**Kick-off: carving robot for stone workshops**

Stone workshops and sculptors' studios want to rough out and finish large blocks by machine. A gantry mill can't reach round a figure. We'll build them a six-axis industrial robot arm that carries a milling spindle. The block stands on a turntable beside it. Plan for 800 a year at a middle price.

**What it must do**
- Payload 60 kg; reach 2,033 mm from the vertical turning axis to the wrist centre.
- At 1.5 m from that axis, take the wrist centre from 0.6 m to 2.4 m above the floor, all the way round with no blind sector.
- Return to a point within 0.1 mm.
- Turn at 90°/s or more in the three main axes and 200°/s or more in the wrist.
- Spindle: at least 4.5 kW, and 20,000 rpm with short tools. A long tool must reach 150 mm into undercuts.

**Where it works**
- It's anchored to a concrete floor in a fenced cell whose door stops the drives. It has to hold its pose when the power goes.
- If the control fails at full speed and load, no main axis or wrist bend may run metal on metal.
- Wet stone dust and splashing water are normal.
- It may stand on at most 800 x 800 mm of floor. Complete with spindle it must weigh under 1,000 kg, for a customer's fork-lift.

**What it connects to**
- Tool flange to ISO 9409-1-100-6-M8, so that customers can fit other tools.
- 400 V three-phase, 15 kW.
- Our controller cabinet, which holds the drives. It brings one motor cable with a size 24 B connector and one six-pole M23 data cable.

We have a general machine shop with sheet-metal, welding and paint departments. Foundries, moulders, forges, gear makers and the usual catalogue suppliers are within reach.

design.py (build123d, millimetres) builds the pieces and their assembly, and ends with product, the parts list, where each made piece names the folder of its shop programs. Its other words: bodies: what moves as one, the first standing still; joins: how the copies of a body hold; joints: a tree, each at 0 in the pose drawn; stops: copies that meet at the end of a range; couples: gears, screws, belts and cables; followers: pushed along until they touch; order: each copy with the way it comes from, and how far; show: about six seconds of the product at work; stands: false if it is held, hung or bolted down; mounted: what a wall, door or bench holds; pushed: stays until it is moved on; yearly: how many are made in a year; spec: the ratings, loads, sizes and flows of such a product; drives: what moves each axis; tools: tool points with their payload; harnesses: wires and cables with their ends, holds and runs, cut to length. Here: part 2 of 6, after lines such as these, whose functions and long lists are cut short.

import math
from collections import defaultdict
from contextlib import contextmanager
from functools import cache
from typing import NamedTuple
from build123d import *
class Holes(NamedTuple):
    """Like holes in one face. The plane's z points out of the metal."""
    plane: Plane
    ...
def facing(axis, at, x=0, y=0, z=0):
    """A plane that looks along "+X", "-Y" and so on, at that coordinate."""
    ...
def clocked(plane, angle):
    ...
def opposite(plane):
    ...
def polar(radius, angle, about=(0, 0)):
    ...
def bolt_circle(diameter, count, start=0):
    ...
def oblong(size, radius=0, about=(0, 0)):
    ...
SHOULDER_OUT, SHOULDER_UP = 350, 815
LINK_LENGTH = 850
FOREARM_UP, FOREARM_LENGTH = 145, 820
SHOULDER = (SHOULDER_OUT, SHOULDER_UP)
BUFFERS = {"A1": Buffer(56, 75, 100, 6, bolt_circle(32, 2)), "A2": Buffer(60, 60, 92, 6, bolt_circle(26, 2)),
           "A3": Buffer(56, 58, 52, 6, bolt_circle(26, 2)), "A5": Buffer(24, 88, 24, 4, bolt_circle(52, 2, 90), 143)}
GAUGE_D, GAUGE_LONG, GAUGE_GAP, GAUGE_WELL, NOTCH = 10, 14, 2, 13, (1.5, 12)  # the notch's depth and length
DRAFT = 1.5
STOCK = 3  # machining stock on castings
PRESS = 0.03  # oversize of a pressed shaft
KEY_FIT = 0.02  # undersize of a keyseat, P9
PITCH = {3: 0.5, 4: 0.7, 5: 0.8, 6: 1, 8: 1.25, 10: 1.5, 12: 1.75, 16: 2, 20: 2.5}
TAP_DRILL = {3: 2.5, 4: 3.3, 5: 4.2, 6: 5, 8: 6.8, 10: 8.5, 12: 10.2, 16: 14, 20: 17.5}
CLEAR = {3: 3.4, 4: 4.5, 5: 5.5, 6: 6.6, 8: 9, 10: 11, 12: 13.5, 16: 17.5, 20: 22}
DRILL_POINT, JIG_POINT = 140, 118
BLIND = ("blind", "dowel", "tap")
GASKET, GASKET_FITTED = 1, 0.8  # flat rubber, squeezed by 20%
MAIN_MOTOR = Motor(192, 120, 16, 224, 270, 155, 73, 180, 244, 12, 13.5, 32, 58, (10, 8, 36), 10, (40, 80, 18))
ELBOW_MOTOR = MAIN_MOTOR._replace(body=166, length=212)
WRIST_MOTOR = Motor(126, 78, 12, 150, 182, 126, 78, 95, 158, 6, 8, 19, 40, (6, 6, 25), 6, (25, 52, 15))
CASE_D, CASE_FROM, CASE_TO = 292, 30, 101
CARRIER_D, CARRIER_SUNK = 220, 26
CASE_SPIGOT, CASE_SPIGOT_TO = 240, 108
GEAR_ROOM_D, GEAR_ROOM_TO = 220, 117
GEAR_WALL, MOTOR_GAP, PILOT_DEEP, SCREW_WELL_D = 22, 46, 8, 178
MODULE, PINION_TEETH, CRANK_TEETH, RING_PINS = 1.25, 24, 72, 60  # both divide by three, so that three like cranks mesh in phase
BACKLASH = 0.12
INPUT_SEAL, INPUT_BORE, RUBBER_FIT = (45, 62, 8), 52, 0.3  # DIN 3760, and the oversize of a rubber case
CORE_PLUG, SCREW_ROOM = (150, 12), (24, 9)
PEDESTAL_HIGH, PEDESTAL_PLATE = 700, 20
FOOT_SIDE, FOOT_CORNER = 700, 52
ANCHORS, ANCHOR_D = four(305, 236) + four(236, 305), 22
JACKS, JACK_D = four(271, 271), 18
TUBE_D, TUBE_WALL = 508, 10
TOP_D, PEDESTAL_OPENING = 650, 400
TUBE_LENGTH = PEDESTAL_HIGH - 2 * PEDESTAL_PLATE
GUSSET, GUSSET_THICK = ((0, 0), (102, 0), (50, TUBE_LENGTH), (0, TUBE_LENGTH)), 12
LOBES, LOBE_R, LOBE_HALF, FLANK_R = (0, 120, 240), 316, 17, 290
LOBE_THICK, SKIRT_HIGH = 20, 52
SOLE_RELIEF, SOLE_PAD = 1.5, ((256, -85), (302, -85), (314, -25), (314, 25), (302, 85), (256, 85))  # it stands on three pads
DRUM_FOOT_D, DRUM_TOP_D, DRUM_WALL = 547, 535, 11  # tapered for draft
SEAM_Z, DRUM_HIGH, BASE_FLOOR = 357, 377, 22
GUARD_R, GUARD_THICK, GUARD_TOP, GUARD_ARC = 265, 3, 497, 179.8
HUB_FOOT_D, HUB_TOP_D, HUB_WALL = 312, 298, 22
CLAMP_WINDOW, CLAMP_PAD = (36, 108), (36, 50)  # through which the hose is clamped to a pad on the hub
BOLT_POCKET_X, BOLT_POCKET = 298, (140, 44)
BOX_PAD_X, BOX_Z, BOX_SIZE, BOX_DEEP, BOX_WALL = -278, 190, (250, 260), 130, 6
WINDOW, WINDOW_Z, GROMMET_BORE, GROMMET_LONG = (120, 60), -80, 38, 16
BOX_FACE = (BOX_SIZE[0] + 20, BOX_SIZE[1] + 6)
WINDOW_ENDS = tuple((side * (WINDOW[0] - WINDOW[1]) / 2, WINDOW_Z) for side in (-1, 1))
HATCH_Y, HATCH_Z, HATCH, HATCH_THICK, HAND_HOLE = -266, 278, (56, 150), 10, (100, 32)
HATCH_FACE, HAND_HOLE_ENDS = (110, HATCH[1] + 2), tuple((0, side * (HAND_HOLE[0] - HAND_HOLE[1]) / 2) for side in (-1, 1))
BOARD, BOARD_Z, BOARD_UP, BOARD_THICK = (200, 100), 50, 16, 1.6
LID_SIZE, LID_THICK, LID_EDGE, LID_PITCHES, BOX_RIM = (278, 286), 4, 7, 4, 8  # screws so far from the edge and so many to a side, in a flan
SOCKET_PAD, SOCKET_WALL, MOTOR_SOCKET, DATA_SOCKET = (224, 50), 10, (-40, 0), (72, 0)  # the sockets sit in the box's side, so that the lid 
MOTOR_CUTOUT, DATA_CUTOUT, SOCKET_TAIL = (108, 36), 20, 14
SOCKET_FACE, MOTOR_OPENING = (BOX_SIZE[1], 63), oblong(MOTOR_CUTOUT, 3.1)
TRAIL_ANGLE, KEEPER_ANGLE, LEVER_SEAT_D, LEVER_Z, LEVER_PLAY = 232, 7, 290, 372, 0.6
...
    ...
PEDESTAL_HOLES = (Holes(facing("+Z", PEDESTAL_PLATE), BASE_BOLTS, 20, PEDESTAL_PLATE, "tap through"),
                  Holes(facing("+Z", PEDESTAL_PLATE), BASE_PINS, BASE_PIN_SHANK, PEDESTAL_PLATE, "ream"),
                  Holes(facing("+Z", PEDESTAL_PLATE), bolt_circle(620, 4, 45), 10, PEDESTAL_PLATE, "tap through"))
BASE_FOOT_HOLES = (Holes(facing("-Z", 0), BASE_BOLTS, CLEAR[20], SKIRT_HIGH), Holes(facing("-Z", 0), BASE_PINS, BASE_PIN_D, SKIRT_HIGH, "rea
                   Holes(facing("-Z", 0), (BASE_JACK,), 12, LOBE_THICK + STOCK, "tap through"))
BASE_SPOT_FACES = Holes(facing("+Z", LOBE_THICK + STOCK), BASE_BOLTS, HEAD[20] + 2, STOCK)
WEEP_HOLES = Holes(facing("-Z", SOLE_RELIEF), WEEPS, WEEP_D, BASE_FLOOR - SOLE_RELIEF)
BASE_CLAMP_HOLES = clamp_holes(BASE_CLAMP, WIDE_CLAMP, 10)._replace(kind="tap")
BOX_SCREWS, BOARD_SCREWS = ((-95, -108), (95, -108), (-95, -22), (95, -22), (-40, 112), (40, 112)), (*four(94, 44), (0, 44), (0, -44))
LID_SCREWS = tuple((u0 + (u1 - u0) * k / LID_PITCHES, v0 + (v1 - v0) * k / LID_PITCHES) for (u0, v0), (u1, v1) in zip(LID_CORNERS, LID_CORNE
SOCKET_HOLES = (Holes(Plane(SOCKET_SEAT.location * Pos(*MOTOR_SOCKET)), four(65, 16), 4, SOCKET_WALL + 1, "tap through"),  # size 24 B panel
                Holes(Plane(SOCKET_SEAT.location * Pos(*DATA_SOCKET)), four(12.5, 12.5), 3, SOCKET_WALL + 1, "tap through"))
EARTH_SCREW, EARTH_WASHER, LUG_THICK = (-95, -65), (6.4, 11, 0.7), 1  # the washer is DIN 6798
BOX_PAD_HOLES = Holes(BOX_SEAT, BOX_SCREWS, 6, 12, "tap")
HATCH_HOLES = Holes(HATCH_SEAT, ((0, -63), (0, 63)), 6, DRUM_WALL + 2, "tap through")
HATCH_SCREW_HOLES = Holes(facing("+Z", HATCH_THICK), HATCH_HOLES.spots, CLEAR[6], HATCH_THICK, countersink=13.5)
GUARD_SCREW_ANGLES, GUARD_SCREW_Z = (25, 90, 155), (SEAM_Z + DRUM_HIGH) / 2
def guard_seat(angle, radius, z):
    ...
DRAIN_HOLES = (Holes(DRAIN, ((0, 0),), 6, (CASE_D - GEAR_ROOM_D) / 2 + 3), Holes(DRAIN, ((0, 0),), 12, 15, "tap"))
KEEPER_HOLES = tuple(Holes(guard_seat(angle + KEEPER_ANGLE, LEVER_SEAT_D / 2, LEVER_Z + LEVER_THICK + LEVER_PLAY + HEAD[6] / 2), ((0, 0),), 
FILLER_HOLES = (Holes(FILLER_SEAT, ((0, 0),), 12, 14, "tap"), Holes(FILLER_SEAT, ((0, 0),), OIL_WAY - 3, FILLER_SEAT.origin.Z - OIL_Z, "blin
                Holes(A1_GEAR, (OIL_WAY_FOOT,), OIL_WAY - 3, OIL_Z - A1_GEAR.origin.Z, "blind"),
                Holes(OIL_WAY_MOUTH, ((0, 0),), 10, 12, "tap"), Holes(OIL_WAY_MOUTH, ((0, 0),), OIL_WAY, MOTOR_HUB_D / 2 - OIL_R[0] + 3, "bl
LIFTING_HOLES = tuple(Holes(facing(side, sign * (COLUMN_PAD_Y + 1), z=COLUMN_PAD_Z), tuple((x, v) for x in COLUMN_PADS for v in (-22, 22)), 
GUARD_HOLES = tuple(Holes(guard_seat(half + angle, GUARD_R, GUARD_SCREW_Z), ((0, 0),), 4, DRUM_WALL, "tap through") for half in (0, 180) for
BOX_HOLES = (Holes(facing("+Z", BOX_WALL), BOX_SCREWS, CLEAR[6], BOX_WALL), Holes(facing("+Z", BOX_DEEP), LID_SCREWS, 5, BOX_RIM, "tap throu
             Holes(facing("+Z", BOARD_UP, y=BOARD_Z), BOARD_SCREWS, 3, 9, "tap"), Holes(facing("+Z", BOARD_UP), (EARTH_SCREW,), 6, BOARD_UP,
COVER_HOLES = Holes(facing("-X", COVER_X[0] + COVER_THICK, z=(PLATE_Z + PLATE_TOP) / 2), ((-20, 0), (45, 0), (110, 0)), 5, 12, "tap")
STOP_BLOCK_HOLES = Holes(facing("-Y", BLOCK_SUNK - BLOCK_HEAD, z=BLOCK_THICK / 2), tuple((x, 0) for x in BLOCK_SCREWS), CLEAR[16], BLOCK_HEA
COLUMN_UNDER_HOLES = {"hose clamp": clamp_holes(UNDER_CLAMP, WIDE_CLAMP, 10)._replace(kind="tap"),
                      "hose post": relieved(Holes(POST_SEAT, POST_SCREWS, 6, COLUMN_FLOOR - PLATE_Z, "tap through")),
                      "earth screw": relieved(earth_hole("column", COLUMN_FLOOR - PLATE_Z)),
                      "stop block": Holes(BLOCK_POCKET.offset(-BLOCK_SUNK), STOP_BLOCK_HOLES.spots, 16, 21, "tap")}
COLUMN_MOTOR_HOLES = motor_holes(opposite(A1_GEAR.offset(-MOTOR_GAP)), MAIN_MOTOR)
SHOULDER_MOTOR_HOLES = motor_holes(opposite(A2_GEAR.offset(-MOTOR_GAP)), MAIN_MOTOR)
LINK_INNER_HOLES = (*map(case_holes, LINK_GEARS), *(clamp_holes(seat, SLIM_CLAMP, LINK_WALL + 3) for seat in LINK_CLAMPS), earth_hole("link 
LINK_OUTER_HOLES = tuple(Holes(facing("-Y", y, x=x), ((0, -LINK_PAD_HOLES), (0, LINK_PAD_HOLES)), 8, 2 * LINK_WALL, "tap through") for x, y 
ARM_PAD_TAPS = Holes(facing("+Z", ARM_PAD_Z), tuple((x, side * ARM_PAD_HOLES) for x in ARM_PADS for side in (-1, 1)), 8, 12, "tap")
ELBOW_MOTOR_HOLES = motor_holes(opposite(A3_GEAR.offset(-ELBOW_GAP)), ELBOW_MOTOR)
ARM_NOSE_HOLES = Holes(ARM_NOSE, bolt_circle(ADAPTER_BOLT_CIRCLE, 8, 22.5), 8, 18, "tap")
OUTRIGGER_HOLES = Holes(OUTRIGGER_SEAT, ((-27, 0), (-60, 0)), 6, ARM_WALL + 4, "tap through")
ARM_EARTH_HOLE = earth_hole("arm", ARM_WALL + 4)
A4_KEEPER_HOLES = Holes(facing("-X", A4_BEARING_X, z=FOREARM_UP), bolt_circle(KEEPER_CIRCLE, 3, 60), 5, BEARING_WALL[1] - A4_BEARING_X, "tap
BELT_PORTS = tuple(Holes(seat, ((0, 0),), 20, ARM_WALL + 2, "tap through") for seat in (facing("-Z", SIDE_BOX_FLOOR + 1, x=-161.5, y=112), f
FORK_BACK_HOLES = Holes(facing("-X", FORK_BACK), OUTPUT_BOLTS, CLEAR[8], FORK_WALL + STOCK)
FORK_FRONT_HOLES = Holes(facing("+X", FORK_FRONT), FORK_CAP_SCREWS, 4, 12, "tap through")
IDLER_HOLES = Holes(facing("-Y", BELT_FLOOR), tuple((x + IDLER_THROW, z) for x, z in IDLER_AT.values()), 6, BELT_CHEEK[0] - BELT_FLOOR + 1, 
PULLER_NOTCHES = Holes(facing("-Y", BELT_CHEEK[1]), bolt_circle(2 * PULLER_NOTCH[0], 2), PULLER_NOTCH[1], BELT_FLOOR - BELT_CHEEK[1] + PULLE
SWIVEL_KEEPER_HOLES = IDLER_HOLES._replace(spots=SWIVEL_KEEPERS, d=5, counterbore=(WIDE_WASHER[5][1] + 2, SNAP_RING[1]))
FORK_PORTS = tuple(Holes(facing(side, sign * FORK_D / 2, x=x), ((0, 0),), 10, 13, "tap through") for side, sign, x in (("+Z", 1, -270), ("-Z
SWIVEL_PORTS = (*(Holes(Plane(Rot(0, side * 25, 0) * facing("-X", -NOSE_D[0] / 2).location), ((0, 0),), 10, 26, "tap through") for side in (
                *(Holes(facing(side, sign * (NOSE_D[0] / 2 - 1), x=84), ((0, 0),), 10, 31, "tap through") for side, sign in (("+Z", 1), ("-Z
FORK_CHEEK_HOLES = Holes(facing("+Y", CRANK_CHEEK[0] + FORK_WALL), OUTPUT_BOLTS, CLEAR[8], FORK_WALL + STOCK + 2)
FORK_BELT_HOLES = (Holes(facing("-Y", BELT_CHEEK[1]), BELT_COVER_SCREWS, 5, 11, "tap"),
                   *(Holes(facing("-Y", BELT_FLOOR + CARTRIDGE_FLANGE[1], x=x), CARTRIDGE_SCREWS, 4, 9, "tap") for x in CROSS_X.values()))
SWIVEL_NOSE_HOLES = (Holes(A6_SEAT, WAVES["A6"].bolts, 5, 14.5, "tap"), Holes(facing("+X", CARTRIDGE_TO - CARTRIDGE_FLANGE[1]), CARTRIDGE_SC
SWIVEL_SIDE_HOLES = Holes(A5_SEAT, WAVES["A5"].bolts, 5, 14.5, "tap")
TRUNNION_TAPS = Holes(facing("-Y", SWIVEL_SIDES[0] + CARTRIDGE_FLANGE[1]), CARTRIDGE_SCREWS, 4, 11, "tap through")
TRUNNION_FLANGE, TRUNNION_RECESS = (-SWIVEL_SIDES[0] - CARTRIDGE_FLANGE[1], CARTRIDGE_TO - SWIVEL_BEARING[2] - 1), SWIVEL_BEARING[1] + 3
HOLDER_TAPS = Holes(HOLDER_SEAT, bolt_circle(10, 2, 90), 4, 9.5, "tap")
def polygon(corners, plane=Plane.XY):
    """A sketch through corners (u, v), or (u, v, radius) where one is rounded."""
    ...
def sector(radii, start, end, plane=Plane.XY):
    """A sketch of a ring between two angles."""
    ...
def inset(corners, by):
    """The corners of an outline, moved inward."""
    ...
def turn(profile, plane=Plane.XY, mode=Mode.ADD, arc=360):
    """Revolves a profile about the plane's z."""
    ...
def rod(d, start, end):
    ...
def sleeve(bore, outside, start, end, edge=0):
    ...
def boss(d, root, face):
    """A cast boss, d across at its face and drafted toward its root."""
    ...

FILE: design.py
def recess(*steps, lead=1):
    """A stepped bore under a face at z = 0, from (diameter, depth) steps, with a lead-in at its mouth."""
    mouth = steps[0][0]
    profile, above = [(0, 1), (mouth + 2 * lead, 1), (mouth + 2 * lead, 0)], lead
    for d, depth in steps:
        profile += [(d, -above), (d, -depth)]
        above = depth
    return (*profile, (0, -above))


def block(corners, plane, height, taper=0, mode=Mode.ADD):
    extrude(polygon(corners, plane), height, dir=plane.z_dir, taper=taper, mode=mode)


def slot(plane, start, end, width, depth, mode=Mode.SUBTRACT):
    """A round-ended slot under the plane."""
    with BuildSketch(plane) as sketch:
        SlotCenterPoint(((start[0] + end[0]) / 2, (start[1] + end[1]) / 2), end, width)
    extrude(sketch.sketch, -depth, mode=mode)


def turned(profile):
    with BuildPart() as piece:
        turn(profile)
    return piece.part


def drill_depth(holes):
    """How deep the drill's full diameter goes."""
    return holes.depth + {"tap": 3 * PITCH.get(holes.d, 0), "dowel": 1}.get(holes.kind, 0)


def drill_size(holes):
    return TAP_DRILL[holes.d] if "tap" in holes.kind else holes.d - (0 if holes.kind in ("clear", "blind") else 0.2 if holes.d < 13 else 0.5)


def drill(*patterns):
    for holes in patterns:
        d, depth = holes.d, holes.depth
        profile = [(0, 0.5), (d, 0.5)]
        if holes.counterbore:
            profile[1:] = [(holes.counterbore[0], 0.5), (holes.counterbore[0], -holes.counterbore[1]), (d, -holes.counterbore[1])]
        if holes.countersink:
            profile[1:] = [(holes.countersink + 1, 0.5), (d, (d - holes.countersink) / 2)]
        profile.append((d, -depth))
        if holes.kind in BLIND:
            core, deep, angle = drill_size(holes), drill_depth(holes), JIG_POINT if holes.kind == "blind" else DRILL_POINT
            profile += [*([(core, -depth), (core, -deep)] if deep > depth else []), (0, -deep - core / 2 / math.tan(math.radians(angle / 2)))]
        else:
            profile.append((0, -depth))
        tool = turned(profile)
        add([holes.plane.location * Pos(*spot) * tool for spot in holes.spots], mode=Mode.SUBTRACT)


def keyseat(shaft, middle, length, width=KEY[0], sunk=KEY_SUNK):
    slot(facing("+X", shaft / 2 + 1), (0, middle - (length - width) / 2), (0, middle + (length - width) / 2), width - KEY_FIT, sunk + 1)


def keyway(bore, start, end, width=KEY[0], proud=KEY[1] - KEY_SUNK):
    top = bore / 2 + proud + 0.3
    block(oblong((top, width), about=(top / 2, 0)), facing("+Z", start), end - start, mode=Mode.SUBTRACT)


def groove(shaft, face, side, seat=0):
    """The profile of a circlip groove beside a face, in rising z."""
    low, high = sorted((face, face + side * CIRCLIP[shaft][2]))
    return (shaft + seat, low), (CIRCLIP[shaft][0], low), (CIRCLIP[shaft][0], high), (shaft + seat, high)


def notch(plane, long=NOTCH[1]):
    """A mastering notch: a V under the plane, along its x."""
    deep = NOTCH[0]
    block(((0, -deep), (deep + 1, 1), (-deep - 1, 1)), Plane(plane.location * facing("+X", -long / 2).location), long, mode=Mode.SUBTRACT)


def gauge_lug(gear, end, taper=0, corner=3):
    """Reaches over the case of a main gear."""
    angle, radius, section, _ = GAUGE_LUG
    block(oblong(section, corner, (radius, 0)), clocked(gear.offset(CARRIER_SUNK / 2), angle), end - CARRIER_SUNK / 2, taper)


def spur_outline(teeth, plane):
    """Involute teeth of 20 degrees, the first on +x."""
    pitch = MODULE * teeth / 2
    base, root, tip = pitch * math.cos(math.radians(20)), pitch - 1.25 * MODULE, pitch + MODULE

    def half(radius):
        rolled = [math.tan(a) - a for a in (math.acos(base / pitch), math.acos(min(base / radius, 1)))]
        return math.degrees((math.pi * MODULE / 2 - BACKLASH) / 2 / pitch + rolled[0] - rolled[1])

    foot, step = max(base, root), 360 / teeth
    with BuildSketch(plane) as sketch:
        with BuildLine():
            for k in range(teeth):
                for side in (-1, 1):
                    ThreePointArc(*[polar(r, k * step + side * half(r)) for r in (foot, pitch, tip)])
                    if foot > root:
                        Line(*[polar(r, k * step + side * half(foot)) for r in (root, foot)])
                Line(polar(tip, k * step - half(tip)), polar(tip, k * step + half(tip)))
                Line(polar(root, k * step + half(foot)), polar(root, (k + 1) * step - half(foot)))
        make_face()
    return sketch.sketch


def case_seat(gear):
    """Faces and bores a casting for the case of a main gear."""
    face = opposite(gear.offset(CASE_TO))
    turn(rod(CASE_D + 24, 0, STOCK + 1), face, Mode.SUBTRACT)
    turn(recess((CASE_SPIGOT, CASE_SPIGOT_TO + 1 - CASE_TO), (GEAR_ROOM_D, GEAR_ROOM_TO - CASE_TO)), face, Mode.SUBTRACT)


def carrier_seat(gear, gap):
    """Bores a casting for the carrier of a main gear and its input seal, and from the other side for the motor."""
    motor = opposite(gear.offset(-gap))
    turn(recess((CARRIER_D, CARRIER_SUNK)), gear.offset(CARRIER_SUNK), Mode.SUBTRACT)
    turn(recess(INPUT_SEAL[1:], (INPUT_BORE, GEAR_WALL + STOCK + 1)), gear, Mode.SUBTRACT)
    turn(recess((MAIN_MOTOR.pilot, PILOT_DEEP), (SCREW_WELL_D, gap - GEAR_WALL)), motor, Mode.SUBTRACT)


def cored(d, depth):
    """A cast recess under a face at z = 0 that leaves stock for a bore of that size."""
    return boss(d - 2 * STOCK - 2 * depth * math.tan(math.radians(DRAFT)), STOCK + 1, STOCK - depth)


# ================================================================ Pedestal: a weldment
@cache
def make_pedestal_foot():
    with BuildPart() as foot:
        with BuildSketch() as plan:
            Rectangle(FOOT_SIDE, FOOT_SIDE)
            chamfer(plan.vertices(), FOOT_CORNER)
            Circle(PEDESTAL_OPENING / 2, mode=Mode.SUBTRACT)
            for spots, d in ((ANCHORS, ANCHOR_D), (JACKS, JACK_D)):
                with Locations(*spots):
                    Circle(d / 2, mode=Mode.SUBTRACT)
        extrude(amount=PEDESTAL_PLATE)
    return foot.part


@cache
def make_pedestal_tube():
    with BuildPart() as tube:
        turn(sleeve(TUBE_D - 2 * TUBE_WALL, TUBE_D, 0, TUBE_LENGTH))
    return tube.part


@cache
def make_gusset():
    with BuildPart() as gusset:
        block(GUSSET, Plane.XY, GUSSET_THICK)
    return gusset.part


@cache
def make_pedestal_top():
    with BuildPart() as top:
        turn(sleeve(PEDESTAL_OPENING, TOP_D, 0, PEDESTAL_PLATE))
        drill(*PEDESTAL_HOLES)
    return top.part


# ================================================================ Base frame
def abutments(mode):
    """What the buffers of A1 stand on: two posts, each on a web between hub and drum."""
    foot, web, top = ABUTMENT_Z
    for hand, (inner, outer) in TRAIL_EDGES.items():
        along = math.degrees(math.atan2(outer[1] - inner[1], outer[0] - inner[0]))
        seat, wide, back = clocked(facing("+Z", foot, *inner), along), BUFFERS["A1"].wide, hand * ABUTMENT_THICK
        block(((-6, 0, 3), (wide + 1, 0, 3), (wide - 16, back, 8), (-22, back, 8))[::hand], seat, top - foot, mode=mode)
        if mode == Mode.SUBTRACT:
            block(((-45, 0), (wide + 30, 0), (wide + 30, back), (-70, back))[::hand], seat, web - foot, mode=mode)


@cache
def base_body():
    """The casting's outside: a three-lobed foot, the drum, the hub and the pad for the connector box."""
    with BuildPart() as body:
        with BuildSketch(facing("+Z", SOLE_RELIEF)):
            with BuildLine():
                for lobe in LOBES:
                    ThreePointArc(*[polar(LOBE_R, lobe + a) for a in (-LOBE_HALF, 0, LOBE_HALF)])
                    ThreePointArc(polar(LOBE_R, lobe + LOBE_HALF), polar(FLANK_R, lobe + 60), polar(LOBE_R, lobe + 120 - LOBE_HALF))
            make_face()
        extrude(amount=SKIRT_HIGH + 10, taper=DRAFT)
        turn(((0, -STOCK), (2 * LOBE_R + 2, -STOCK), (2 * LOBE_R + 2, LOBE_THICK + 4), (DRUM_FOOT_D - 8, SKIRT_HIGH), (0, SKIRT_HIGH)), mode=Mode.INTERSECT)
        turn(((0, SKIRT_HIGH - 10), (DRUM_FOOT_D, SKIRT_HIGH - 10), (DRUM_TOP_D, DRUM_HIGH), (0, DRUM_HIGH)))
        turn(((0, 0), (HUB_FOOT_D, 0), (HUB_TOP_D, HUB_TOP + STOCK), (0, HUB_TOP + STOCK)))
        block(oblong((70, BOX_SIZE[0] + 14), 10, (BOX_PAD_X + 24, 0)), facing("+Z", SOLE_RELIEF), BOX_Z + BOX_SIZE[1] / 2 - SOLE_RELIEF, DRAFT)
        abutments(Mode.ADD)
        for lobe in LOBES:
            block(SOLE_PAD, clocked(facing("-Z", SOLE_RELIEF), lobe), SOLE_RELIEF + STOCK, DRAFT)
        with BuildSketch(facing("+Z", LOBE_THICK + STOCK / 2)):
            with PolarLocations(BOLT_POCKET_X, len(LOBES)):
                SlotOverall(*BOLT_POCKET, rotation=90)
        extrude(amount=SKIRT_HIGH - LOBE_THICK, taper=-DRAFT, mode=Mode.SUBTRACT)
    return body.part


@cache
def base_rooms():
    """The ring in which the hose loops, and the hollow under the hub."""
    with BuildPart() as ring:
        turn(((0, BASE_FLOOR), (DRUM_FOOT_D - 2 * DRUM_WALL, BASE_FLOOR, 6), (DRUM_TOP_D - 2 * DRUM_WALL, DRUM_HIGH), (0, DRUM_HIGH)))
        turn(((0, 0), (HUB_FOOT_D, 0), (HUB_TOP_D, HUB_TOP + STOCK), (0, HUB_TOP + STOCK)), mode=Mode.SUBTRACT)
        fillet(ring.edges().group_by(Axis.Z)[0].sort_by(SortBy.RADIUS)[0], 8)
        abutments(Mode.SUBTRACT)
        block(oblong((CLAMP_PAD[0], 40), 4, (0, BASE_CLAMP.origin.Y + 20)), Plane.XY, LOOP_LOW + CLAMP_PAD[1], mode=Mode.SUBTRACT)
    with BuildPart() as hollow:
        turn(((0, -STOCK), (HUB_FOOT_D - 2 * HUB_WALL, -STOCK), (CASE_D + 4 - 2 * HUB_WALL, HUB_TOP - 64), (GEAR_ROOM_D, HUB_TOP - 34), (0, HUB_TOP - 34)))
    return ring.part, hollow.part


@cache
def make_base_frame():
    with BuildPart() as frame:
        add(base_body())
        add(list(base_rooms()), mode=Mode.SUBTRACT)
        split(bisect_by=Plane.XY)
        case_seat(A1_GEAR)
        turn(recess(SCREW_ROOM), opposite(A1_GEAR.offset(GEAR_ROOM_TO)), Mode.SUBTRACT)
        turn(sleeve(2 * GUARD_R, DRUM_FOOT_D, SEAM_Z, DRUM_HIGH + 1), mode=Mode.SUBTRACT)
        block(oblong(BOX_FACE), BOX_SEAT, 20, mode=Mode.SUBTRACT)
        slot(BOX_SEAT, *WINDOW_ENDS, WINDOW[1], 30)
        block(oblong(HATCH_FACE), HATCH_SEAT, 20, mode=Mode.SUBTRACT)
        slot(HATCH_SEAT, *HAND_HOLE_ENDS, HAND_HOLE[1], DRUM_WALL + 2)
        slot(CLAMP_WINDOW_SEAT, *CLAMP_WINDOW_ENDS, CLAMP_WINDOW[0], DRUM_WALL + 5)
        turn(sleeve(LEVER_SEAT_D, HUB_FOOT_D, LEVER_Z, HUB_TOP + 1), mode=Mode.SUBTRACT)
        drill(*BASE_FOOT_HOLES, BASE_SPOT_FACES, WEEP_HOLES, case_holes(A1_GEAR), BASE_CLAMP_HOLES, BOX_PAD_HOLES, HATCH_HOLES, *GUARD_HOLES, *DRAIN_HOLES, *KEEPER_HOLES, *buffer_holes("A1"))
    return frame.part


@cache
def make_drum_guard():
    """Half of the ring above the drum's seam; it comes off to lay the hose."""
    with BuildPart() as guard:
        turn(sleeve(2 * GUARD_R, 2 * (GUARD_R + GUARD_THICK), 0, GUARD_TOP - SEAM_Z), clocked(Plane.XY, (180 - GUARD_ARC) / 2), arc=GUARD_ARC)
        drill(*[Holes(guard_seat(angle, GUARD_R + GUARD_THICK, GUARD_SCREW_Z - SEAM_Z), ((0, 0),), CLEAR[4], GUARD_THICK + 1) for angle in GUARD_SCREW_ANGLES])
    return guard.part


@cache
def make_hatch():
    with BuildPart() as hatch:
        block(oblong(HATCH, 4), Plane.XY, HATCH_THICK)
        drill(HATCH_SCREW_HOLES)
    return hatch.part

@cache
def box_casting():
    """The connector box, on the back of the drum."""
    inside = (BOX_SIZE[0] - 2 * BOX_WALL, BOX_SIZE[1] - 2 * BOX_WALL)
    with BuildPart() as body:
        block(oblong(BOX_SIZE, 14), facing("-Z", BOX_DEEP + STOCK), BOX_DEEP + 2 * STOCK, DRAFT)
        block(oblong(LID_SIZE, LID_EDGE), facing("-Z", BOX_DEEP + STOCK), BOX_RIM + STOCK, DRAFT)
        fillet(body.faces().filter_by(Plane.XY).sort_by(Axis.Z)[1].inner_wires()[0].edges(), 3)
        pad = SOCKET_SEAT.origin
        block(oblong((20, SOCKET_PAD[0]), 3, (pad.X + STOCK - 9, 0)), facing("-Z", BOX_DEEP), BOX_DEEP - pad.Z + SOCKET_PAD[1] / 2, DRAFT)
    with BuildPart() as room:
        block(oblong(inside, 8), facing("-Z", BOX_DEEP + STOCK), BOX_DEEP + STOCK - BOX_WALL, DRAFT)
        fillet(room.edges().group_by(Axis.Z)[0], 3)
        for u, v in BOARD_SCREWS:
            turn(boss(9, 0, BOARD_UP + 2), facing("+Z", 0, u, v + BOARD_Z), Mode.SUBTRACT)
        turn(boss(16, 0, BOARD_UP + 2), facing("+Z", 0, *EARTH_SCREW), Mode.SUBTRACT)
    return body.part, room.part


@cache
def make_connector_box():
    body, room = box_casting()
    with BuildPart() as box:
        add(body)
        add(room, mode=Mode.SUBTRACT)
        turn(rod(2 * BOX_SIZE[0], 0, BOX_DEEP), mode=Mode.INTERSECT)
        for holes in BOX_HOLES[2:]:
            with BuildSketch(holes.plane):
                with Locations(*holes.spots):
                    Circle(9)
            extrude(amount=STOCK, mode=Mode.SUBTRACT)
        slot(facing("+Z", BOX_WALL), *WINDOW_ENDS, WINDOW[1], BOX_WALL)
        block(oblong(SOCKET_FACE, about=(0, (SOCKET_PAD[1] - SOCKET_FACE[1]) / 2)), SOCKET_SEAT, 2 * STOCK, mode=Mode.SUBTRACT)
        block(MOTOR_OPENING, opposite(SOCKET_HOLES[0].plane), SOCKET_WALL + 1, mode=Mode.SUBTRACT)
        turn(rod(DATA_CUTOUT, -SOCKET_WALL - 1, 0), SOCKET_HOLES[1].plane, Mode.SUBTRACT)
        drill(*BOX_HOLES, *SOCKET_HOLES)
    return box.part


@cache
def make_box_lid():
    with BuildPart() as lid:
        block(oblong(LID_SIZE, LID_EDGE), Plane.XY, LID_THICK)
        drill(Holes(facing("+Z", LID_THICK), LID_SCREWS, CLEAR[5], LID_THICK))
    return lid.part


class Gasket(NamedTuple):
    outline: tuple
    opening: tuple
    screws: tuple


def gasket(sizes):
    with BuildPart() as piece:
        block(sizes.outline, Plane.XY, GASKET)
        block(sizes.opening, Plane.XY, GASKET, mode=Mode.SUBTRACT)
        drill(Holes(facing("+Z", GASKET), sizes.screws, CLEAR[5], GASKET))
    return piece.part


LID_GASKET = Gasket(oblong(LID_SIZE, LID_EDGE), oblong([side - 2 * BOX_WALL for side in BOX_SIZE], 8), LID_SCREWS)


@cache
def make_lid_gasket():
    return gasket(LID_GASKET)


@cache
def make_resolver_board():
    """Excites and digitises the six resolvers, and keeps the mastering data."""
    with BuildPart() as board:
        block(oblong(BOARD), Plane.XY, BOARD_THICK)
        drill(Holes(facing("+Z", BOARD_THICK), BOARD_SCREWS, 3.2, BOARD_THICK))
    return board.part


# ================================================================ Trailing stop of A1
@cache
def stop_block_blank():
    """As it is cut, with stock on the head's top and ends."""
    (tip, straight), end, ledge = BLOCK_TIP, BLOCK_SCREWS[1] + BLOCK_THICK / 2 + 1, BLOCK_SUNK - BLOCK_HEAD
    half = ((tip, -BLOCK_DOWN, 3), (tip, straight - BLOCK_DOWN), (BLOCK_NECK, ledge, 3), (end, ledge), (end, BLOCK_SUNK + 1))
    with BuildPart() as blank:
        block((*half, *[(-u, *rest) for u, *rest in reversed(half)]), Plane.XY, BLOCK_THICK)
    return blank.part


@cache
def make_stop_block():
    """Its head sits in the column like a key, which places it and takes the shear off its screws. The round ends pass 5 clear of the guards."""
    with BuildPart() as stop:
        add(stop_block_blank())
        slot(facing("+Y", BLOCK_SUNK, z=BLOCK_THICK / 2), *STOP_BLOCK_HOLES.spots, BLOCK_THICK, BLOCK_SUNK + BLOCK_DOWN, Mode.INTERSECT)
        drill(STOP_BLOCK_HOLES)
    return stop.part


LEVER_HOLES = Holes(facing("+Z", LEVER_THICK), tuple((SHOE_SCREW[0], side * SHOE_SCREW[1]) for side in (-1, 1)), CLEAR[10], LEVER_THICK)


@cache
def make_stop_lever():
    reach, tip = LEVER_TIP
    half = (polar(LEVER_SEAT_D / 2, LEVER_HALF), polar(LEVER_BLADE, LEVER_HALF), (LEVER_BLADE + 3, tip, 3), (reach, tip, 2))
    with BuildPart() as lever:
        with BuildSketch() as plan:
            Circle(LEVER_RING_D / 2)
            add(polygon((*[(u, -v, *radius) for u, v, *radius in half], *reversed(half))))
            fillet([plan.vertices().sort_by_distance(polar(LEVER_RING_D / 2, side * LEVER_HALF))[0] for side in (-1, 1)], 3)
            Circle((LEVER_SEAT_D + LEVER_PLAY) / 2, mode=Mode.SUBTRACT)
        extrude(amount=LEVER_THICK)
        drill(LEVER_HOLES)
    return lever.part


SHOE_HOLES = (Holes(facing("+Z", LEVER_THICK), (SHOE_SCREW,), CLEAR[10], LEVER_THICK, countersink=22.4),
              Holes(facing("+Z", LEVER_THICK), ((SHOE_SCREW[0], -SHOE_SCREW[1]),), 10, LEVER_THICK, "tap through"))


@cache
def make_stop_shoe():
    """Each of the two takes the head of one screw and the thread of the other."""
    with BuildPart() as shoe:
        block([(*polar(radius, side * LEVER_HALF), 2) for radius, side in ((SHOE_FROM, -1), (LEVER_BLADE, -1), (LEVER_BLADE, 1), (SHOE_FROM, 1))], Plane.XY, LEVER_THICK)
        drill(*SHOE_HOLES)
    return shoe.part


# ================================================================ Rotating column
def column_hull(wall):
    """The cone and the neck that leans forward to the shoulder's barrel, less a wall."""
    low = COLUMN_BACK[0][1]
    with BuildPart() as hull:
        for z, lean in ((low, 0), (COLUMN_HIGH, CHEEK_LEAN)):
            with BuildSketch(facing("+Z", z)):
                with BuildLine():
                    cheek = Spline(*[(x, y - lean - wall) for x, y in CHEEK])
                    Polyline(cheek @ 1, (CHEEK[-1][0], BARREL_SIDE + wall), (CHEEK[0][0], BARREL_SIDE + wall), cheek @ 0)
                make_face()
        loft(ruled=True)
        with BuildPart(mode=Mode.SUBTRACT):
            a, b, c = map(Vector, CHIN_BEVEL)
            block(oblong((700, 300)), Plane(c, b - a, (c - a).cross(b - a)).offset(-wall), 100)
            turn(rod(2 * (BARREL_R - wall) + 0.5, 0, CONE_D), facing("+Y", 0, x=SHOULDER_OUT, z=SHOULDER_UP), Mode.SUBTRACT)
        foot, taper = CONE_D - 2 * wall, 2 * math.tan(math.radians(CONE_TAPER))
        turn(((0, low), (foot + taper * (PLATE_TOP - low), low), (foot - taper * (COLUMN_HIGH - PLATE_TOP), COLUMN_HIGH), (0, COLUMN_HIGH)))
        near, swept = 4 + ARC_STOP_Y + wall, 2 * (ARC_STOP_R[2] + 4 + wall)  # room for the link's stop to swing
        turn(((0, -near), (swept, -near), (swept + 115, 140 - near), (0, 140 - near)), facing("-Y", 0, x=SHOULDER_OUT, z=SHOULDER_UP), Mode.SUBTRACT)
        with BuildSketch(Plane.XZ):
            with BuildLine():
                barrel = ThreePointArc(*[polar(BARREL_R - wall, a, SHOULDER) for a in (BACK_TANGENT, 30, CHIN_TANGENT)])
                back = Spline(*[polar(-wall, BACK_TANGENT + 6, point) for point in COLUMN_BACK], barrel @ 0, tangents=(polar(1, 56), barrel % 0))
                chin = polar(-wall, CHIN_TANGENT, CHIN)
                Polyline(barrel @ 1, chin, (chin[0], low - 30), ((back @ 0).X, low - 30), back @ 0)
            make_face()
        extrude(amount=CONE_D, both=True, mode=Mode.INTERSECT)
    return hull.part


@cache
def column_body():
    with BuildPart() as pad:  # for the fork-lift pockets
        block(oblong((COLUMN_PAD[0] + 4, 40)), facing("+Z", -COLUMN_PAD[1]), 1.5 * COLUMN_PAD[1], DRAFT)
        fillet(pad.edges().group_by(Axis.Z)[-1].filter_by(Axis.Y), 9)
    with BuildPart() as body:
        for middle in ((0, 0), PLATE_BULGE):
            turn(boss(PLATE_D - 1, PLATE_Z, PLATE_TOP), facing("+Z", 0, *middle))
        block(PLATE_TAIL, facing("+Z", PLATE_Z), PLATE_TOP - PLATE_Z, DRAFT)
        add(column_hull(0))
        block(LINK_RELIEF, facing("-Y", LINK_RELIEF_Y), CONE_D / 2, mode=Mode.SUBTRACT)
        turn(((0, 0), (RIM_D, 0), (RIM_D, CARRIER_SUNK, 2), (0, CARRIER_SUNK)), A2_GEAR)
        with Locations(*[(x, side * (COLUMN_PAD_Y - 18), COLUMN_PAD_Z) for x in COLUMN_PADS for side in (-1, 1)]):
            add(pad.part)
        block(STOP_WEB, facing("-Y", BARREL_SIDE + 5), BARREL_SIDE + 5 - STOP_WEB_SIDE)
        for lug, root in ((FRONT_STOP, STOP_SIDE + BUFFERS["A2"].long + 2), (SWITCH_LUG, STOP_SIDE + 52), (REAR_STOP, BARREL_SIDE + 5)):
            block(lug, facing("-Y", root), root - STOP_SIDE)
        gauge_lug(A2_GEAR, GAUGE_LUG[3], corner=5)
    return body.part


@cache
def column_room():
    """The hollow, with the well for the A1 motor and the pocket for the A2 motor."""
    with BuildPart() as room:
        add(column_hull(COLUMN_WALL))
        split(bisect_by=facing("+Z", COLUMN_FLOOR))
        for spot in STOP_BLOCK_HOLES.spots:
            turn(rod(36, -44, 0), Plane(BLOCK_POCKET.location * Pos(*spot)), Mode.SUBTRACT)
        for x in COLUMN_PADS:
            for side in (-1, 1):
                block(oblong((COLUMN_PAD[0] + 4, 40), 4, (x, side * (PAD_RIB_Y + 20))), facing("+Z", COLUMN_FLOOR), COLUMN_PAD_Z - COLUMN_FLOOR, DRAFT, Mode.SUBTRACT)
        turn(rod(WELL_D, PLATE_TOP + 100, COLUMN_HIGH), facing("+Z", 0, x=WELL_X))
        turn(rod(MOTOR_POCKET_D, 20, CONE_D / 2 + 40), facing("+Y", 0, x=SHOULDER_OUT, z=SHOULDER_UP))
        for gear in (A1_GEAR, A2_GEAR):
            seat = opposite(gear.offset(-MOTOR_GAP))
            with BuildSketch(seat.offset(STOCK)):
                Circle(MOTOR_HUB_D / 2)
                with Locations(*bolt_circle(MAIN_MOTOR.bolt_circle, 4, 45)):
                    Circle(13)
            extrude(amount=-(STOCK + MOTOR_GAP + CARRIER_SUNK), mode=Mode.SUBTRACT)
            turn(cored(MAIN_MOTOR.pilot, MOTOR_GAP - GEAR_WALL), seat)
        with BuildSketch(opposite(A2_GEAR.offset(CARRIER_SUNK))):
            with PolarLocations((MOTOR_HUB_D / 2 + BARREL_R) / 2, 3, -120, 160, endpoint=True):
                Rectangle(BARREL_R - MOTOR_HUB_D / 2 + 10, COLUMN_WALL)
            reach, first, apart = REAR_STOP_RIBS
            with PolarLocations((MOTOR_HUB_D / 2 + reach) / 2, 2, first, apart, endpoint=True):
                Rectangle(reach - MOTOR_HUB_D / 2 + 10, COLUMN_WALL)
        extrude(amount=MOTOR_GAP + CARRIER_SUNK - 8, mode=Mode.SUBTRACT)
    return room.part


@cache
def make_rotating_column():
    with BuildPart() as column:
        add(column_body())
        add(column_room(), mode=Mode.SUBTRACT)
        for gear in (A1_GEAR, A2_GEAR):
            turn(rod(MOTOR_FACE_D, -MOTOR_GAP - STOCK - 1, -MOTOR_GAP), gear, Mode.SUBTRACT)
            carrier_seat(gear, MOTOR_GAP)
        for start, end in zip(SLOT_PATH, SLOT_PATH[1:]):  # the harness slides in from the rim
            slot(facing("+Z", PLATE_Z + SLOT_HIGH), start, end, SLOT_WIDE, SLOT_HIGH + 1)
        block(oblong((PLATE_D, 30)), COVER_HOLES.plane, 20, mode=Mode.SUBTRACT)
        slot(BLOCK_POCKET, *STOP_BLOCK_HOLES.spots, BLOCK_POCKET_WIDE, BLOCK_SUNK)
        drill(*FILLER_HOLES, *LIFTING_HOLES, gauge_holes("A1"), gauge_holes("A2"))
        drill(*COLUMN_UNDER_HOLES.values(), COLUMN_MOTOR_HOLES, SHOULDER_MOTOR_HOLES, carrier_holes(A1_GEAR), carrier_holes(A2_GEAR), COVER_HOLES, *buffer_holes("A2"))
    return column.part


# ================================================================ Link arm
def link_hull(rows, wall):
    """A loft through the link's outlines, cut to its crowned back."""
    with BuildPart() as hull:
        for y, *sizes in rows:
            shoulder, wide, waist, elbow = (size - wall for size in sizes)
            with BuildSketch(facing("-Y", y)):
                with BuildLine():
                    ThreePointArc(*[polar(shoulder, a) for a in (LINK_FLARE, 180, -LINK_FLARE)])
                    ThreePointArc(*[polar(elbow, a, (LINK_LENGTH, 0)) for a in (-LINK_NECK, 0, LINK_NECK)])
                    for side in (-1, 1):
                        Spline(polar(shoulder, side * LINK_FLARE), (LINK_STATIONS[0], side * wide), (LINK_STATIONS[1], side * waist), (LINK_STATIONS[1] + 100, side * (waist + 4)),
                               polar(elbow, side * LINK_NECK, (LINK_LENGTH, 0)), tangents=(polar(1, side * (LINK_FLARE - 90)), polar(1, side * (LINK_NECK - 90))))
                make_face()
        loft(ruled=True)
        side_view = ((LINK_BACK[0][0], 0), *[(x, y + wall, *radius) for x, y, *radius in LINK_BACK], (LINK_BACK[-1][0], 0))
        block(side_view, facing("+Z", -LINK_DISC_D), 2 * LINK_DISC_D, mode=Mode.INTERSECT)
    return hull.part


@cache
def link_body():
    inner, root, tip = ARC_STOP_R
    with BuildPart() as body:
        add(link_hull(LINK_ROWS, 0))
        for gear, d in zip(LINK_GEARS, (LINK_DISC_D, CASE_D + 3)):
            face = opposite(gear.offset(CASE_TO))
            turn(boss(d, LINK_PARTING - face.origin.Y, -1), face)
            turn(boss(CASE_D + 2, -2, STOCK), face)
        for y, near, far, half in ((LINK_PARTING, inner, root + 4, ARC_STOP_HALF), (ARC_STOP_Y, inner + 3, tip, ARC_STOP_HALF - 1)):  # the stop of A2
            with BuildSketch(facing("-Y", y)):
                add(sector((near, far), -half, half))
        loft(ruled=True)
        block([(x, -z) for x, z in ELBOW_STOP], facing("+Y", LINK_PARTING), ELBOW_STOP_Y - LINK_PARTING, DRAFT)
        block([(x, -z) for x, z in inset(ELBOW_STOP, -ELBOW_STOP_FOOT[0])], facing("+Y", LINK_PARTING), ELBOW_STOP_FOOT[1], 2 * DRAFT)
        for side, hand, y in zip(("-Y", "+Y"), (1, -1), LINK_RIM_Y):
            parting, reach = facing(side, LINK_PARTING), abs(y - LINK_PARTING)
            extrude(sector(LINK_RIM_R, *sorted(hand * angle for angle in LINK_RIM_ARC), parting), reach, dir=parting.z_dir, taper=DRAFT)
            block(oblong(LINK_EAR, 3, (LINK_RIM_R[1], 0)), clocked(parting, hand * LINK_RIM_ARC[0]), reach, DRAFT)
        for x, y in LINK_PADS:  # for a dress pack
            with BuildSketch(facing("-Y", y + 20, x=x)):
                SlotOverall(LINK_PAD[0] + 4, LINK_PAD[1] + 4, rotation=90)
            extrude(amount=22, taper=5)
    return body.part


@cache
def link_room():
    """The hollow, open under both gears."""
    with BuildPart() as room:
        add(link_hull(((LINK_PARTING - 2, *LINK_ROWS[1][1:]), LINK_ROWS[2]), LINK_WALL))
        for gear in LINK_GEARS:
            face = opposite(gear.offset(CASE_TO))
            turn(((0, 0), (LINK_DISC_D, 0), (LINK_DISC_D, -16), (CASE_D + 16, -40), (CASE_SPIGOT, -40), (GEAR_ROOM_D - 30, -32), (0, -32)), face, Mode.SUBTRACT)
            turn(boss(CORE_PLUG[0] - 14, -45, 0), face)
        radii, half, roof = ARC_STOP_CORE
        root = facing("+Y", LINK_PARTING - LINK_WALL)
        extrude(sector(radii, -half, half, root), ARC_STOP_Y - roof - root.origin.Y, dir=root.z_dir, taper=2 * DRAFT)
    return room.part


@cache
def make_link_arm():
    with BuildPart() as link:
        add(link_body())
        add(link_room(), mode=Mode.SUBTRACT)
        for gear in LINK_GEARS:
            case_seat(gear)
            turn(recess(CORE_PLUG), opposite(gear.offset(GEAR_ROOM_TO)), Mode.SUBTRACT)
        for holes in LINK_OUTER_HOLES:
            turn(rod(80, 0, STOCK), holes.plane, Mode.SUBTRACT)
        drill(*LINK_INNER_HOLES, *LINK_OUTER_HOLES, *buffer_holes("A3"))
    return link.part


# ================================================================ Arm housing
def side_box(wall):
    """The box on the arm's left that carries the A4 motor."""
    sections = []
    for k, (y, top, heel, nose_x, nose_z) in enumerate(SIDE_BOX[:3] if wall else SIDE_BOX):
        lean = (SIDE_BOX[-1][0] - y) * math.tan(math.radians(DRAFT))
        back, floor = A4_MOTOR_X - 2 - lean, SIDE_BOX_FLOOR + 4 - lean
        corners = ((back, floor), (heel, floor), (nose_x, nose_z), (SIDE_BOX_CREASE, top), (back, top))
        if wall:
            corners = [(max(x, A4_MOTOR_X + 14), z) for x, z in inset(corners, wall)]
        sections.append(polygon(corners, facing("-Y", y)))
    loft(sections, ruled=True)


@cache
def arm_body():
    tube, back, front, lean = facing("+X", 0, z=FOREARM_UP), ARM_BACK - 2, ARM_FRONT + 2, 2.5
    with BuildPart() as body:
        turn(((0, back - lean), (TUBE_OUTER, back), (TUBE_OUTER, front), (0, front + lean)), clocked(tube, -90))
        for side in (-1, 1):  # flat sides that flare into the round forearm
            with BuildSketch():
                with BuildLine():
                    flare = TangentArc((ARM_FLARE[0], side * ARM_HALF), (ARM_FLARE[1], side * (TUBE_OUTER / 2 + 1)), tangent=(1, 0))
                    Polyline(flare @ 1, (back - 10, (flare @ 1).Y), (back - 10, side * ARM_HALF), flare @ 0)
                make_face()
            extrude(amount=2 * FOREARM_UP, mode=Mode.SUBTRACT)
        for side, hand in (("-Y", 1), ("+Y", -1)):
            for outline in (ARM_SIDE, ARM_LIP):
                block([(x, hand * z, *radius) for x, z, *radius in outline], facing(side, 0), ARM_HALF, DRAFT)
        turn(((0, -50), (ARM_RING_D - 60, -50), (ARM_RING_D + 4, 0), (ARM_RING_D, CARRIER_SUNK - ELBOW_GEAR_Y), (0, CARRIER_SUNK - ELBOW_GEAR_Y)), clocked(facing("-Y", 0), 20))
        floor = opposite(A3_GEAR.offset(ELBOW_GEAR_Y - ELBOW_POCKET_Y))
        block([(*corner, radius) for corner, radius in zip(oblong((ELBOW_POCKET,) * 2), ELBOW_POCKET_CORNERS)], opposite(floor.offset(30)), 30, DRAFT, Mode.SUBTRACT)
        block(oblong((ELBOW_MOTOR.across + 4,) * 2, 14), floor, ELBOW_MOTOR_Y + STOCK - ELBOW_POCKET_Y, DRAFT)
        side_box(0)
        block(ARM_LUG, facing("-Y", -40), -40 - ARM_LUG_Y, DRAFT)  # the stop of A3
        block([(x, -z, r) for x, z, r in LUG_POCKET], facing("+Y", ARM_LUG_Y), 45, 3, Mode.SUBTRACT)
        gauge_lug(facing("-Y", ELBOW_GEAR_Y), GAUGE_AT + GAUGE_D, DRAFT)
        for x in ARM_PADS:  # for a supplementary load
            for side in ("-Y", "+Y"):
                rows = ((0, ARM_PAD[1], 60), (ARM_PAD_HOLES, ARM_PAD[1] - 10, 52), (ARM_PAD[0] / 2 - 6, ARM_PAD[1] - 24, 42), (ARM_PAD[0] / 2, 8, 14))
                loft([polygon(oblong((wide, deep + 4.5 - y / 30)), facing(side, 0, x=x, z=ARM_PAD_Z + (4.5 - y / 30 - deep) / 2).offset(y)) for y, wide, deep in rows], ruled=True)
    return body.part


@cache
def arm_room():
    """The hollow round the shafts and belts, less the tunnel of A3 and the wall for the shafts' bearing."""
    tube, half, back = facing("+X", 0, z=FOREARM_UP), ARM_HALF - ARM_WALL, ARM_BACK + 14
    with BuildPart() as room:
        turn(((0, back), (TUBE_OUTER - 2 * ARM_WALL - 2, back), (TUBE_OUTER - 2 * ARM_WALL - 2, ARM_FLARE[0] - 10), (ARM_BORE - 2 * STOCK, ARM_FLARE[0] + 10), (ARM_BORE - 2 * STOCK, ARM_FRONT + 10), (0, ARM_FRONT + 10)), clocked(tube, -90))
        block(inset([ARM_SIDE[0], (ARM_SIDE[0][0], -53), *ARM_SIDE[4:]], ARM_WALL + 2), facing("-Y", half), 2 * half)
        block(((back, -half), (ARM_FRONT + 10, -half), (ARM_FRONT + 10, half), (back, half)), facing("+Z", -ARM_RING_D), 2 * ARM_RING_D, mode=Mode.INTERSECT)
        side_box(ARM_WALL)
        tunnel = MAIN_MOTOR.pilot + 2 * ARM_WALL
        turn(((0, CARRIER_SUNK), (CARRIER_D + 28, CARRIER_SUNK), (CARRIER_D + 28, -8), (tunnel, -30), (tunnel, -ELBOW_GAP), (0, -ELBOW_GAP)), A3_GEAR, Mode.SUBTRACT)
        block(oblong((ELBOW_POCKET + 2 * ARM_WALL,) * 2, 24), opposite(A3_GEAR.offset(ELBOW_GEAR_Y - ELBOW_POCKET_Y + ARM_WALL)), ARM_HALF + ARM_WALL - ELBOW_POCKET_Y, mode=Mode.SUBTRACT)
        block(((-ARM_HALF, -125), (ARM_HALF - 5, -125), (ARM_HALF - 5, 100), (-ARM_HALF, 100)), tube.offset(BEARING_WALL[0]), BEARING_WALL[1] - BEARING_WALL[0], mode=Mode.SUBTRACT)
        for holes in (ELBOW_MOTOR_HOLES, *[motor_holes(seat, WRIST_MOTOR) for seat in WRIST_MOTOR_SEATS.values()]):
            with BuildSketch(holes.plane):
                with Locations(*holes.spots):
                    Circle(holes.d + 4.5)
            extrude(amount=-drill_depth(holes) - 6, mode=Mode.SUBTRACT)
        turn(rod(A4_BEARING[1] - 8, BEARING_WALL[0] - 1, BEARING_WALL[1] + 1), tube)
        for seat in WRIST_MOTOR_SEATS.values():
            turn(rod(WRIST_MOTOR.pilot - 2 * STOCK, -20, 10), seat)
    return room.part

@cache
def make_arm_housing():
    with BuildPart() as arm:
        add(arm_body())
        add(arm_room(), mode=Mode.SUBTRACT)
        turn(rod(FOREARM_LENGTH, ARM_BACK, ARM_FRONT), facing("+X", 0), Mode.INTERSECT)
        block(oblong(A4_MOTOR_FACE), WRIST_MOTOR_SEATS["A4"], 15, mode=Mode.SUBTRACT)
        for x in ARM_PADS:
            block(oblong((80, 200)), facing("+Z", ARM_PAD_Z, x=x), 10, mode=Mode.SUBTRACT)
        block(oblong((ELBOW_MOTOR.across + 8,) * 2), ELBOW_MOTOR_HOLES.plane, STOCK, mode=Mode.SUBTRACT)
        carrier_seat(A3_GEAR, ELBOW_GAP)
        for axis, seat in WRIST_MOTOR_SEATS.items():
            for end in WRIST_MOTOR_SLIDES[axis]:
                turn(recess((WRIST_MOTOR.pilot, 16)), Plane(seat.location * Pos(*end) * Rot(0, 0, 45)), Mode.SUBTRACT)
            drill(motor_holes(seat, WRIST_MOTOR))
        turn(rod(KEEPER_FACE_D, 0, A4_BEARING_X - BEARING_WALL[0] + 1), A4_KEEPER_HOLES.plane, Mode.SUBTRACT)
        turn(recess((A4_BEARING[1] - PRESS, A4_BEARING[2]), lead=0.5), A4_KEEPER_HOLES.plane, Mode.SUBTRACT)
        turn(recess((ARM_BORE, 10)), ARM_NOSE, Mode.SUBTRACT)
        drill(carrier_holes(A3_GEAR), ELBOW_MOTOR_HOLES, ARM_NOSE_HOLES, ARM_PAD_TAPS, OUTRIGGER_HOLES, ARM_EARTH_HOLE, A4_KEEPER_HOLES, *BELT_PORTS, gauge_holes("A3"))
    return arm.part


# ================================================================ Wrist castings
@cache
def fork_body():
    back, pad_face, pad_half = FORK_PAD
    with BuildPart() as cheek:  # the cranked cheek, with bevelled edges
        rows = ((0, CRANK_OUTSIDE, -0.7), (pad_half + 2, CRANK_OUTSIDE, 0.7), (CRANK_CHEEK_R + 1, CRANK_EDGE, 1.1))
        ahead = CRANK_CHEEK_R + 10
        for side in (-1, 1):
            loft([polygon(inset((*outside, (ahead, outside[-1][1]), (ahead, CRANK_INSIDE[0][1]), *CRANK_INSIDE), by), facing("+Z", side * z)) for z, outside, by in rows], ruled=True)
        with BuildSketch(Plane.XZ):
            SlotCenterPoint((FORK_BACK / 2, 0), (0, 0), 2 * CRANK_CHEEK_R)
        extrude(amount=-2 * CRANK_CHEEK[1], mode=Mode.INTERSECT)
    with BuildPart() as body:
        turn(rod(FORK_D, FORK_BACK - 2 * STOCK, FORK_FRONT + 2 * STOCK), facing("+X", 0))
        block(((FORK_BACK - 2, -80), (FORK_FRONT + 1.5, -80), (FORK_FRONT + 3.5, 0), (FORK_FRONT + 1.5, 80), (FORK_BACK - 2, 80), (FORK_BACK - 4, 0)), facing("-Y", FORK_D), 2 * FORK_D, mode=Mode.INTERSECT)  # drafted ends
        add(cheek.part)
        for side, hand in (("+Z", 1), ("-Z", -1)):
            block([(x, hand * y) for x, y in ((back, 30), (-155, 30), (-155, pad_face + 0.7), (back, pad_face + 0.7))], facing(side, 0), pad_half, DRAFT)
            reach, long, half = FORK_LUG
            block([(x, hand * y) for x, y in ((FORK_BACK - STOCK, 60), (FORK_BACK + long, 60), (FORK_BACK + long, reach), (FORK_BACK - STOCK, reach))], facing(side, 0), half, DRAFT)
        buffer, (heel, toe, top) = BUFFERS["A5"], FORK_BROW
        for side, seat in zip((-1, 1), BUFFER_SEATS["A5"]):
            loft([polygon(oblong((end - start, buffer.long + spare), 4, ((start + end) / 2, 0)), facing("+Z", side * z)) for start, end, spare, z in ((heel - 20, toe + 10, 8, top - 22), (heel, toe, 1, top))], ruled=True)
            block(oblong((2 * buffer.wide, buffer.long + 10), about=(buffer.wide / 2 - 1, 0)), seat, 36, -10, Mode.SUBTRACT)
        inner, outer = BELT_CHEEK
        with BuildPart():  # the cheek that holds the belts
            block(((-309.5, 0), *BELT_OUTLINE[:3], (59, 0), *BELT_OUTLINE[3:]), facing("-Y", inner + 5), inner - outer + 15)
            block(((inner + STOCK + 1.2, 0), (inner + STOCK, 42), (inner - 13, 62), (outer - 2, 62), (outer - 3.5, 0), (outer - 2, -62), (inner - 13, -62), (inner + STOCK, -42)), facing("+X", FORK_BACK), -2 * FORK_BACK, mode=Mode.INTERSECT)
    return body.part


@cache
def fork_rooms():
    """The room for the bevel gears, and that for the belts."""
    with BuildPart() as gears:
        back, front = FORK_BACK + FORK_WALL, FORK_FRONT - 9
        turn(((0, back + 2), (FORK_OPENING + 2, back + 2), (FORK_OPENING + 6, back - 1), (FORK_D - 24, back - 1, 5), (FORK_D - 24, front - 25), (FORK_CAP_D - 2, front), (FORK_OPENING - 2 * STOCK, front), (FORK_OPENING - 2 * STOCK, front + 20), (0, front + 20)), facing("+X", 0))
        split(bisect_by=facing("+Y", -FORK_OPENING / 2 - 3))
        for side in (-1, 1):
            block([(x, side * z) for x, z in ((front, FORK_NECK[0][1]), *FORK_NECK, (front, FORK_NECK[1][1]))], facing("-Y", FORK_D / 2), FORK_D, mode=Mode.SUBTRACT)
    with BuildPart() as belts:
        slot(facing("-Y", BELT_CHEEK[1] - 10), (BELT_ROOM[0], 0), (BELT_ROOM[1], 0), 2 * BELT_ROOM[2] - 4, BELT_FLOOR - BELT_CHEEK[1] + 8, Mode.ADD)
    return gears.part, belts.part


@cache
def make_wrist_fork():
    belt_face, floor = facing("-Y", BELT_CHEEK[1]), facing("-Y", BELT_FLOOR)
    with BuildPart() as fork:
        add(fork_body())
        add(list(fork_rooms()), mode=Mode.SUBTRACT)
        split(bisect_by=facing("+X", FORK_BACK))
        split(bisect_by=opposite(belt_face))
        turn(recess((BUSH_D, FORK_WALL)), FORK_BACK_HOLES.plane, Mode.SUBTRACT)
        turn(rod(FORK_OPENING + 2, FORK_WALL, FORK_WALL + 6), facing("+X", FORK_BACK), Mode.SUBTRACT)
        turn(rod(FORK_CAP_D + 2, 0, 30), FORK_FRONT_HOLES.plane, Mode.SUBTRACT)
        turn(recess((FORK_OPENING, FORK_OPENING_DEEP), lead=0.5), FORK_FRONT_HOLES.plane, Mode.SUBTRACT)
        slot(belt_face, (BELT_ROOM[0], 0), (BELT_ROOM[1], 0), 2 * BELT_ROOM[2], BELT_FLOOR - BELT_CHEEK[1])
        for x in CROSS_X.values():
            turn(recess((CARTRIDGE_FLANGE[0] + 1, CARTRIDGE_FLANGE[1]), (CARTRIDGE_D, 26), lead=0.5), facing("-Y", BELT_FLOOR, x=x), Mode.SUBTRACT)
        turn(rod(SNAP_RECESS, -sum(SNAP_RING[1:]), 0), floor, Mode.SUBTRACT)
        turn(recess((SWIVEL_BEARING[1] - PRESS, SWIVEL_BEARING[2]), lead=0.5), floor.offset(-sum(SNAP_RING[1:])), Mode.SUBTRACT)
        drill(PULLER_NOTCHES)
        rough = CRANK_CHEEK[0] - OUTPUT_FACE[1]
        block(((CRANK_SEAT_X, rough - 18, 8.9), (100, rough - 18), (100, rough), (CRANK_SEAT_X, rough, 9)), facing("+Z", -FORK_D), 2 * FORK_D, mode=Mode.SUBTRACT)
        block(((BELT_CHEEK_X, BELT_CHEEK[0], 9), (100, BELT_CHEEK[0]), (100, BELT_CHEEK[0] + 18), (BELT_CHEEK_X, BELT_CHEEK[0] + 18, 8.9)), facing("+Z", -FORK_D), 2 * FORK_D, mode=Mode.SUBTRACT)
        turn(rod(OUTPUT_FACE[0], 0, 1), facing("-Y", CRANK_CHEEK[0]), Mode.SUBTRACT)
        cap_face = facing("+Y", CRANK_CHEEK[1] - 1)
        turn(rod(CAP_D + 1, 0, 5), cap_face, Mode.SUBTRACT)
        turn(recess((CAP_BORE, cap_face.origin.Y - CRANK_CHEEK[0] - FORK_WALL)), cap_face, Mode.SUBTRACT)
        turn(recess((BUSH_D, FORK_WALL + 5)), FORK_CHEEK_HOLES.plane, Mode.SUBTRACT)
        for side in (-1, 1):
            slot(cap_face.offset(2), (0, side * PRY_NOTCH[0]), (0, side * CRANK_CHEEK_R), PRY_NOTCH[1], PRY_NOTCH[2] + 2)
        drill(FORK_BACK_HOLES, FORK_FRONT_HOLES, FORK_CHEEK_HOLES, *FORK_BELT_HOLES, IDLER_HOLES, SWIVEL_KEEPER_HOLES, *FORK_PORTS, *buffer_holes("A5"), gauge_holes("A4"), gauge_holes("A5"))
    return fork.part


@cache
def swivel_body():
    with BuildPart() as body:
        with BuildSketch(Plane.XZ):
            with BuildLine():
                heel = CenterArc((0, 0), NOSE_D[0] / 2, 90, 84)
                Polyline(heel @ 1, (-NOSE_D[0] / 2, 0), (NOSE_FACE + 6, 0), (NOSE_FACE + 6, NOSE_D[1] / 2 - 0.5), (70, NOSE_D[0] / 2), heel @ 0)
            make_face()
        revolve(axis=Axis.X)
        side, neck = SWIVEL_SIDES[1], SWIVEL_D - 2 * SWIVEL_BEVEL
        turn(((0, 0), (SWIVEL_D, 0), (SWIVEL_D, side - SWIVEL_BEVEL), (neck, side), (neck, side + 6), (0, side + 6)), facing("+Y", 0))
        turn(((NOSE_SEAM_D, NOSE_RING), (NOSE_SEAM_D + 6, NOSE_RING - 4), (NOSE_SEAM_D + 6, NOSE_RING + 4)), clocked(facing("+X", 0), 90), Mode.SUBTRACT)
    return body.part


@cache
def swivel_room():
    """The room for the bevel pair, open toward both reducers."""
    with BuildPart() as room:
        turn(((0, -CARTRIDGE_FROM), (SWIVEL_ROOM_D, -CARTRIDGE_FROM, 8), (SWIVEL_ROOM_D, SWIVEL_SIDES[1] + 10), (0, SWIVEL_SIDES[1] + 10)), clocked(facing("+Y", 0), 180))
        turn(rod(CARTRIDGE_FLANGE[0] + 2, CARTRIDGE_FROM, CARTRIDGE_TO), facing("+X", 0), Mode.SUBTRACT)
        turn(((0, 0), (CARTRIDGE_D - 2 * STOCK, 0), (CARTRIDGE_D - 2 * STOCK, CARTRIDGE_TO - 2), (CARTRIDGE_FLANGE[0] + 6, CARTRIDGE_TO - 2), (SWIVEL_ROOM_D, NOSE_RING), (SWIVEL_ROOM_D, NOSE_FACE + 10), (0, NOSE_FACE + 10)), facing("+X", 0))
    return room.part


@cache
def make_swivel_housing():
    near = facing("-Y", SWIVEL_SIDES[0])
    with BuildPart() as swivel:
        add(swivel_body())
        add(swivel_room(), mode=Mode.SUBTRACT)
        split(bisect_by=opposite(A6_SEAT))
        turn(rod(SWIVEL_RELIEF_D, 0, 30), clocked(near, 180), Mode.SUBTRACT)
        turn(rod(SWIVEL_D + 3, 0, 40), A5_SEAT, Mode.SUBTRACT)
        turn(recess((TRUNNION_RECESS, CARTRIDGE_FLANGE[1]), (CARTRIDGE_D, 18), lead=0.5), near, Mode.SUBTRACT)
        block(oblong((40, 60)), HOLDER_SEAT, 10, mode=Mode.SUBTRACT)
        for seat, wave in zip((A5_SEAT, A6_SEAT), WAVES.values()):
            turn(recess((wave.spigot, wave.sunk + 2), lead=0.5), seat, Mode.SUBTRACT)
        turn(rod(CARTRIDGE_FLANGE[0] + 2, 0, 5), SWIVEL_NOSE_HOLES[1].plane, Mode.SUBTRACT)
        turn(recess((CARTRIDGE_D, 26), lead=0.5), SWIVEL_NOSE_HOLES[1].plane, Mode.SUBTRACT)
        drill(*SWIVEL_NOSE_HOLES, SWIVEL_SIDE_HOLES, TRUNNION_TAPS, HOLDER_TAPS, *SWIVEL_PORTS)
    return swivel.part
